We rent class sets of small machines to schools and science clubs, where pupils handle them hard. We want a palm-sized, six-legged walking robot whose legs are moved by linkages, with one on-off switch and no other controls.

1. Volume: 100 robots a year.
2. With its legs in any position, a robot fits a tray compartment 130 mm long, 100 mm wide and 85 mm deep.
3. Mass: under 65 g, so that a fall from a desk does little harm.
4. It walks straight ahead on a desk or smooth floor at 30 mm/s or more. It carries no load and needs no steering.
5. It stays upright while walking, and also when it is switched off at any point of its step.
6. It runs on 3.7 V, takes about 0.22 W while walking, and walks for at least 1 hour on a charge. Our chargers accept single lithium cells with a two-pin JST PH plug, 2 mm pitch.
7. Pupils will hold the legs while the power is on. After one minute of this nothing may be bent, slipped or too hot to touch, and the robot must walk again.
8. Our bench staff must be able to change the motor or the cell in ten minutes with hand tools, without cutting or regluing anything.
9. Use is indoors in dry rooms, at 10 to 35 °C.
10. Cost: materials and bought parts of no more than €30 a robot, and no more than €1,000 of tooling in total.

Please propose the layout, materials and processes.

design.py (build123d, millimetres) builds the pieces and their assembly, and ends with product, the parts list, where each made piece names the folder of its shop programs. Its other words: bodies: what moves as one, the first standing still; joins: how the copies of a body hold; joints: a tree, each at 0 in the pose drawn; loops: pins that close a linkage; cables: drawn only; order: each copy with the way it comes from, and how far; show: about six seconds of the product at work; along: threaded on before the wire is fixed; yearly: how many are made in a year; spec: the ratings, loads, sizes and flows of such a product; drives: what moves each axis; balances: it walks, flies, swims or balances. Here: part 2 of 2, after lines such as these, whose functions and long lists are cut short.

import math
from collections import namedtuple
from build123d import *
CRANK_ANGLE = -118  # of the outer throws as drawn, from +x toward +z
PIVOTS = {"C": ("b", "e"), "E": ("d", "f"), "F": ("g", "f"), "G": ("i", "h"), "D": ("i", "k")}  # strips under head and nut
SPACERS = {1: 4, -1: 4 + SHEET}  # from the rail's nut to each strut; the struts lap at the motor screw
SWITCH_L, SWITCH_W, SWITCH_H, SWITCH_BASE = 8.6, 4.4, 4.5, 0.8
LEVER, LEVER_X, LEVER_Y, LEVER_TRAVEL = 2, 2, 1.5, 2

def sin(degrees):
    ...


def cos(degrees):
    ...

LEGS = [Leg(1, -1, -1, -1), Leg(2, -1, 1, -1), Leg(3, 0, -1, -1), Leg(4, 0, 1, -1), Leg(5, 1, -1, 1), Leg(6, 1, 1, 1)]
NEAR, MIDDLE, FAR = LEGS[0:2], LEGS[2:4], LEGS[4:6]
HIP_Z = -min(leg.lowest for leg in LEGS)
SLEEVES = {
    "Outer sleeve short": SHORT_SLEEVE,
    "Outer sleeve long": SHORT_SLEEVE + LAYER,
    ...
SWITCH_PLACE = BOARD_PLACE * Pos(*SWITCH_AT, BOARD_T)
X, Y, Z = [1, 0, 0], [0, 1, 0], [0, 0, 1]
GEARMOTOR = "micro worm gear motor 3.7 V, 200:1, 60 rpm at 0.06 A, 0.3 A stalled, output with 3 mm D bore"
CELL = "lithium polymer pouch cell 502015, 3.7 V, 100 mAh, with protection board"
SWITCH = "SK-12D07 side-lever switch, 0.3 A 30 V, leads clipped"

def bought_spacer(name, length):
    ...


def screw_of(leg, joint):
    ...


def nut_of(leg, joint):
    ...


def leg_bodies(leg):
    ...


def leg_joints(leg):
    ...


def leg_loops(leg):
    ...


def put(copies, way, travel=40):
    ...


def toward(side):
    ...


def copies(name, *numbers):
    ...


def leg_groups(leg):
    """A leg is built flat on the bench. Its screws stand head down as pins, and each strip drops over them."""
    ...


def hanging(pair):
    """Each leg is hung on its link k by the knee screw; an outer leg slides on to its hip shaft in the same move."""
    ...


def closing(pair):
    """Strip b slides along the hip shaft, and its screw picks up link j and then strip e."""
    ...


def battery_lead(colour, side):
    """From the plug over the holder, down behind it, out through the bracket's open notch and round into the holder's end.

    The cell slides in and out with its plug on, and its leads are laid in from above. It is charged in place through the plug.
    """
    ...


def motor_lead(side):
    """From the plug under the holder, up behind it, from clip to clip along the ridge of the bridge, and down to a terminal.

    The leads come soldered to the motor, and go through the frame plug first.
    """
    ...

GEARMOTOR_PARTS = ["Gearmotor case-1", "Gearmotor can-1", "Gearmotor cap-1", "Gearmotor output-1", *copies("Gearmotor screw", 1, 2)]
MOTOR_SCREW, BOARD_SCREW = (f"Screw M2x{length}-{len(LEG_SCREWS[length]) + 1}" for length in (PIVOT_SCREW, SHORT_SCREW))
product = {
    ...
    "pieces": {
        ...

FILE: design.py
        **bought_spacer("Spacer short", SPACERS[1]),
        **bought_spacer("Spacer long", SPACERS[-1]),
        "Gearmotor case": {"bought": GEARMOTOR, "material": "nylon case with worm and spur gears", "finish": "black plastic", "grams": 3},
        "Gearmotor can": {"bought": GEARMOTOR, "material": "steel", "finish": "zinc steel", "grams": 3.2},
        "Gearmotor cap": {"bought": GEARMOTOR, "material": "nylon", "finish": "#e6e0c8 plastic", "grams": 0.4},
        "Gearmotor screw": {"bought": GEARMOTOR, "material": "steel", "finish": "brass", "grams": 0.02},
        "Gearmotor output": {"bought": GEARMOTOR, "material": "nylon", "finish": "white plastic", "grams": 0.1},
        "Cell": {"bought": CELL, "material": "foil pouch, lithium polymer", "finish": "silver foil", "grams": 2.4},
        "Cell board": {"bought": CELL, "material": "circuit board under polyimide tape", "finish": "yellow tape", "grams": 0.4},
        "Slide switch body": {"bought": SWITCH, "material": "zinc steel", "finish": "blackened steel", "grams": 0.37},
        "Slide switch lever": {"bought": SWITCH, "material": "pom", "finish": "black plastic", "grams": 0.04},
        "Fuse": {"bought": "resettable fuse, size 1206, holds 0.1 A, trips by 0.25 A", "material": "conductive polymer", "finish": "black plastic", "grams": 0.01},
        "Battery socket": {"bought": "JST PH socket S2B-PH-K, 2 pins, side entry, 2 A", "material": "nylon", "finish": "white plastic", "grams": 0.15},
        "Battery plug": {"bought": "JST PH plug PHR-2, 2 pins, 2 A", "material": "nylon", "finish": "white plastic", "grams": 0.1},
        "Motor socket": {"bought": "Molex PicoBlade socket 53048-0210, 2 pins, side entry, 1 A", "material": "nylon", "finish": "white plastic", "grams": 0.06},
        "Motor plug": {"bought": "Molex PicoBlade plug 51021-0200, 2 pins, 1 A", "material": "nylon", "finish": "white plastic", "grams": 0.03},
        "Foam tape": {"bought": "double-sided foam tape, 1 mm", "material": "foam", "finish": "white plastic", "grams": 0.03},
    },
    "bodies": {
        "frame": ["Battery rail-1"],
        "crank": ["Crank-1", "Drive hub-1", "Set screw-1", "Gearmotor output-1", *copies("Crank sleeve", 1, 2)],
        "switch lever": ["Slide switch lever-1"],
        **{name: parts for leg in LEGS for name, parts in leg_bodies(leg).items()},
    },
    "joins": [
        # The sleeves are no hard press fit: soft tube is stretched over the wire by hand, and can be slid along it
        *[[f"{name}-{n}", f"Hip shaft-{n}", "press"] for name in list(SLEEVES)[:4] for n in (1, 2)],
        *[[f"Retainer-{n}", f"Hip shaft-{2 - n % 2}", "press"] for n in (1, 2, 3, 4)],
        *[[name, "Crank-1", "press"] for name in copies("Crank sleeve", 1, 2)],
        # A pivot's nut is run up by finger, backed off three quarters of a turn and locked by gel glue on the screw's tip.
        # The foot's nut is drawn tight and locked too.
        *[[nut_of(leg, joint), screw_of(leg, joint), "glue"] for leg in LEGS for joint in PIVOTS],
        # Frame and motor come apart without breaking a bond: the long screws are locked as studs, and each flange carries its nut.
        *[[f"Nut-{34 + n}", f"Screw M2x14-{n}", "glue"] for n in (1, 2)],
        ["Nut-33", "Bridge left-1", "glue"],
        ["Nut-34", "Bridge right-1", "glue"],
        # PVC is joined to PVC by solvent cement.
        ["Holder bracket-1", "Bridge left-1", "glue"],
        ["Holder bracket-1", "Bridge right-1", "glue"],
        ["Battery holder-1", "Holder bracket-1", "glue"],
        *[[f"Retainer-{n}", "Cell pin-1", "press"] for n in (5, 6)],  # the cell lies between its stops without glue or tape
        ["Cell board-1", "Cell-1", "glue"],  # sold as one, with welded tabs under tape
        ["Switch plate-1", "Battery holder-1", "glue"],
        ["Slide switch body-1", "Switch board-1", "solder"],
        ["Fuse-1", "Switch board-1", "solder"],
        ["Battery socket-1", "Switch board-1", "solder"],
        ["Motor socket-1", "Switch board-1", "solder"],
        ["Battery plug-1", "Battery socket-1", "press"],
        ["Motor plug-1", "Motor socket-1", "press"],
        ["Foam tape-1", "Switch board-1", "glue"],  # by its own adhesive; the cover peels off to bare the board's screw
        ["Switch cover-1", "Foam tape-1", "glue"],
    ],
    "joints": [
        {"name": "crank", "type": "hinge", "on": "frame", "moves": "crank", "at": [0, 0, HIP_Z], "axis": Y},
        {"name": "switch", "type": "slide", "on": "frame", "moves": "switch lever", "at": list((SWITCH_PLACE * Pos(0, -SWITCH_H / 2, SWITCH_W / 2)).position), "axis": X, "range": [0, LEVER_TRAVEL]},
        *[joint for leg in LEGS for joint in leg_joints(leg)],
    ],
    "loops": [loop for leg in LEGS for loop in leg_loops(leg)],
    "drives": [{"joint": "crank", "by": ["Gearmotor case-1", "Gearmotor output-1"], "rated": 0.03, "peak": 0.055, "speed": 360}],  # 60 rpm while it walks, 30 at the rated torque
    # One rail: the cell, 3.7 V, 0.06 A walking and 0.3 A stalled. Its own protection board guards it against shorts and deep discharge.
    # Red lead, battery plug (2 A), switch, fuse, motor plug (1 A), blue lead, motor, blue lead, both plugs, black lead.
    # The resettable fuse holds 0.1 A and trips by 0.25: it passes starts and short peaks, and cuts a stall off before the motor is hot.
    # The switch is the only control and the stop.
    "cables": [battery_lead("red", -1), battery_lead("black", 1), motor_lead(-1), motor_lead(1)],
    "order": [
        *[group for leg in LEGS for group in leg_groups(leg)],
        {"group": "leg set", "steps": [
            {"put": ["Crank-1"]},
            *hanging(MIDDLE),
            put(copies("Hip shaft", 1, 2), Y, 70),
            put(copies("Inner sleeve long", 1, 2), Y),
            *closing(MIDDLE),
            put(copies("Inner sleeve short", 1, 2), toward(-1)),
            *hanging(NEAR),
            *closing(NEAR),
            *hanging(FAR),
            *closing(FAR),
            *[{"put": [name], "along": "Crank-1"} for name in copies("Crank sleeve", 1, 2)],
            put(["Outer sleeve short-1", "Outer sleeve long-2"], toward(-1)),
            put(["Outer sleeve short-2", "Outer sleeve long-1"], Y),
        ]},
        {"put": ["Motor rail-1"]},
        put("Hanger-1", toward(-1)),
        put("Hanger-2", toward(-1)),
        put(copies("Screw M2x14", 1, 2), toward(-1)),
        put(copies("Nut", 35, 36), Y),
        put("@leg set", toward(-1), 30),
        put(copies("Retainer", 3, 4), Y),
        {"group": "left half", "steps": [{"put": ["Bridge left-1"]}, put("Nut-33", toward(-1), 10)]},
        {"group": "right half", "steps": [{"put": ["Bridge right-1"]}, put("Nut-34", toward(-1), 10)]},
        put("@left half", [0, 0, -1], 60),
        put("@right half", [0, 0, -1], 60),
        put(copies("Screw M2x4", 3, 4), Y),
        put("Battery rail-1", toward(-1)),
        put(copies("Retainer", 1, 2), toward(-1)),
        put(copies("Screw M2x4", 1, 2), toward(-1)),
        put(copies("Nut", 31, 32), Y, 3.5),
        put("Drive hub-1", Y),
        put("Set screw-1", [-sin(CRANK_ANGLE), 0, cos(CRANK_ANGLE)], 10),
        put(["Spacer short-1", "Spacer long-1"], Y),
        {"group": "motor unit", "steps": [{"put": GEARMOTOR_PARTS}, put("Motor strut-2", Y), put("Motor strut-1", Y), put(MOTOR_SCREW, Y), put("Nut-39", toward(-1))]},
        put("@motor unit", Y),
        put(copies("Nut", 37, 38), Y),
        put("Holder bracket-1", toward(-1)),
        put("Battery holder-1", toward(-1)),
        put("Switch plate-1", toward(-1)),
        put(["Cell-1", "Cell board-1"], X),
        put("Cell stop-1", [-1, 0, 0], 15),
        put("Cell stop-2", X, 15),
        put("Cell pin-1", X),
        put("Retainer-5", [-1, 0, 0], 15),
        put("Retainer-6", X, 15),
        {"group": "switch unit", "steps": [{"put": ["Switch board-1"]}, put(["Slide switch body-1", "Slide switch lever-1"], Y), put("Fuse-1", Y), put("Battery socket-1", Y), put("Motor socket-1", Y)]},
        put("@switch unit", toward(-1)),
        put(BOARD_SCREW, toward(-1)),
        put("Foam tape-1", toward(-1)),
        put("Switch cover-1", toward(-1)),
        put("Motor plug-1", [0, 0, -1], 10),
        put("Battery plug-1", Z),
    ],
    "show": [
        {"move": {"switch": LEVER_TRAVEL}, "seconds": 0.5},
        {"move": {"crank": 1800}, "seconds": 5, "steady": True},
        {"move": {"switch": 0}, "seconds": 0.5},
    ],
    "balances": True,
    "spec": {"grams": 55, "volts": 3.7, "watts": 0.22, "run_hours": 1},
}
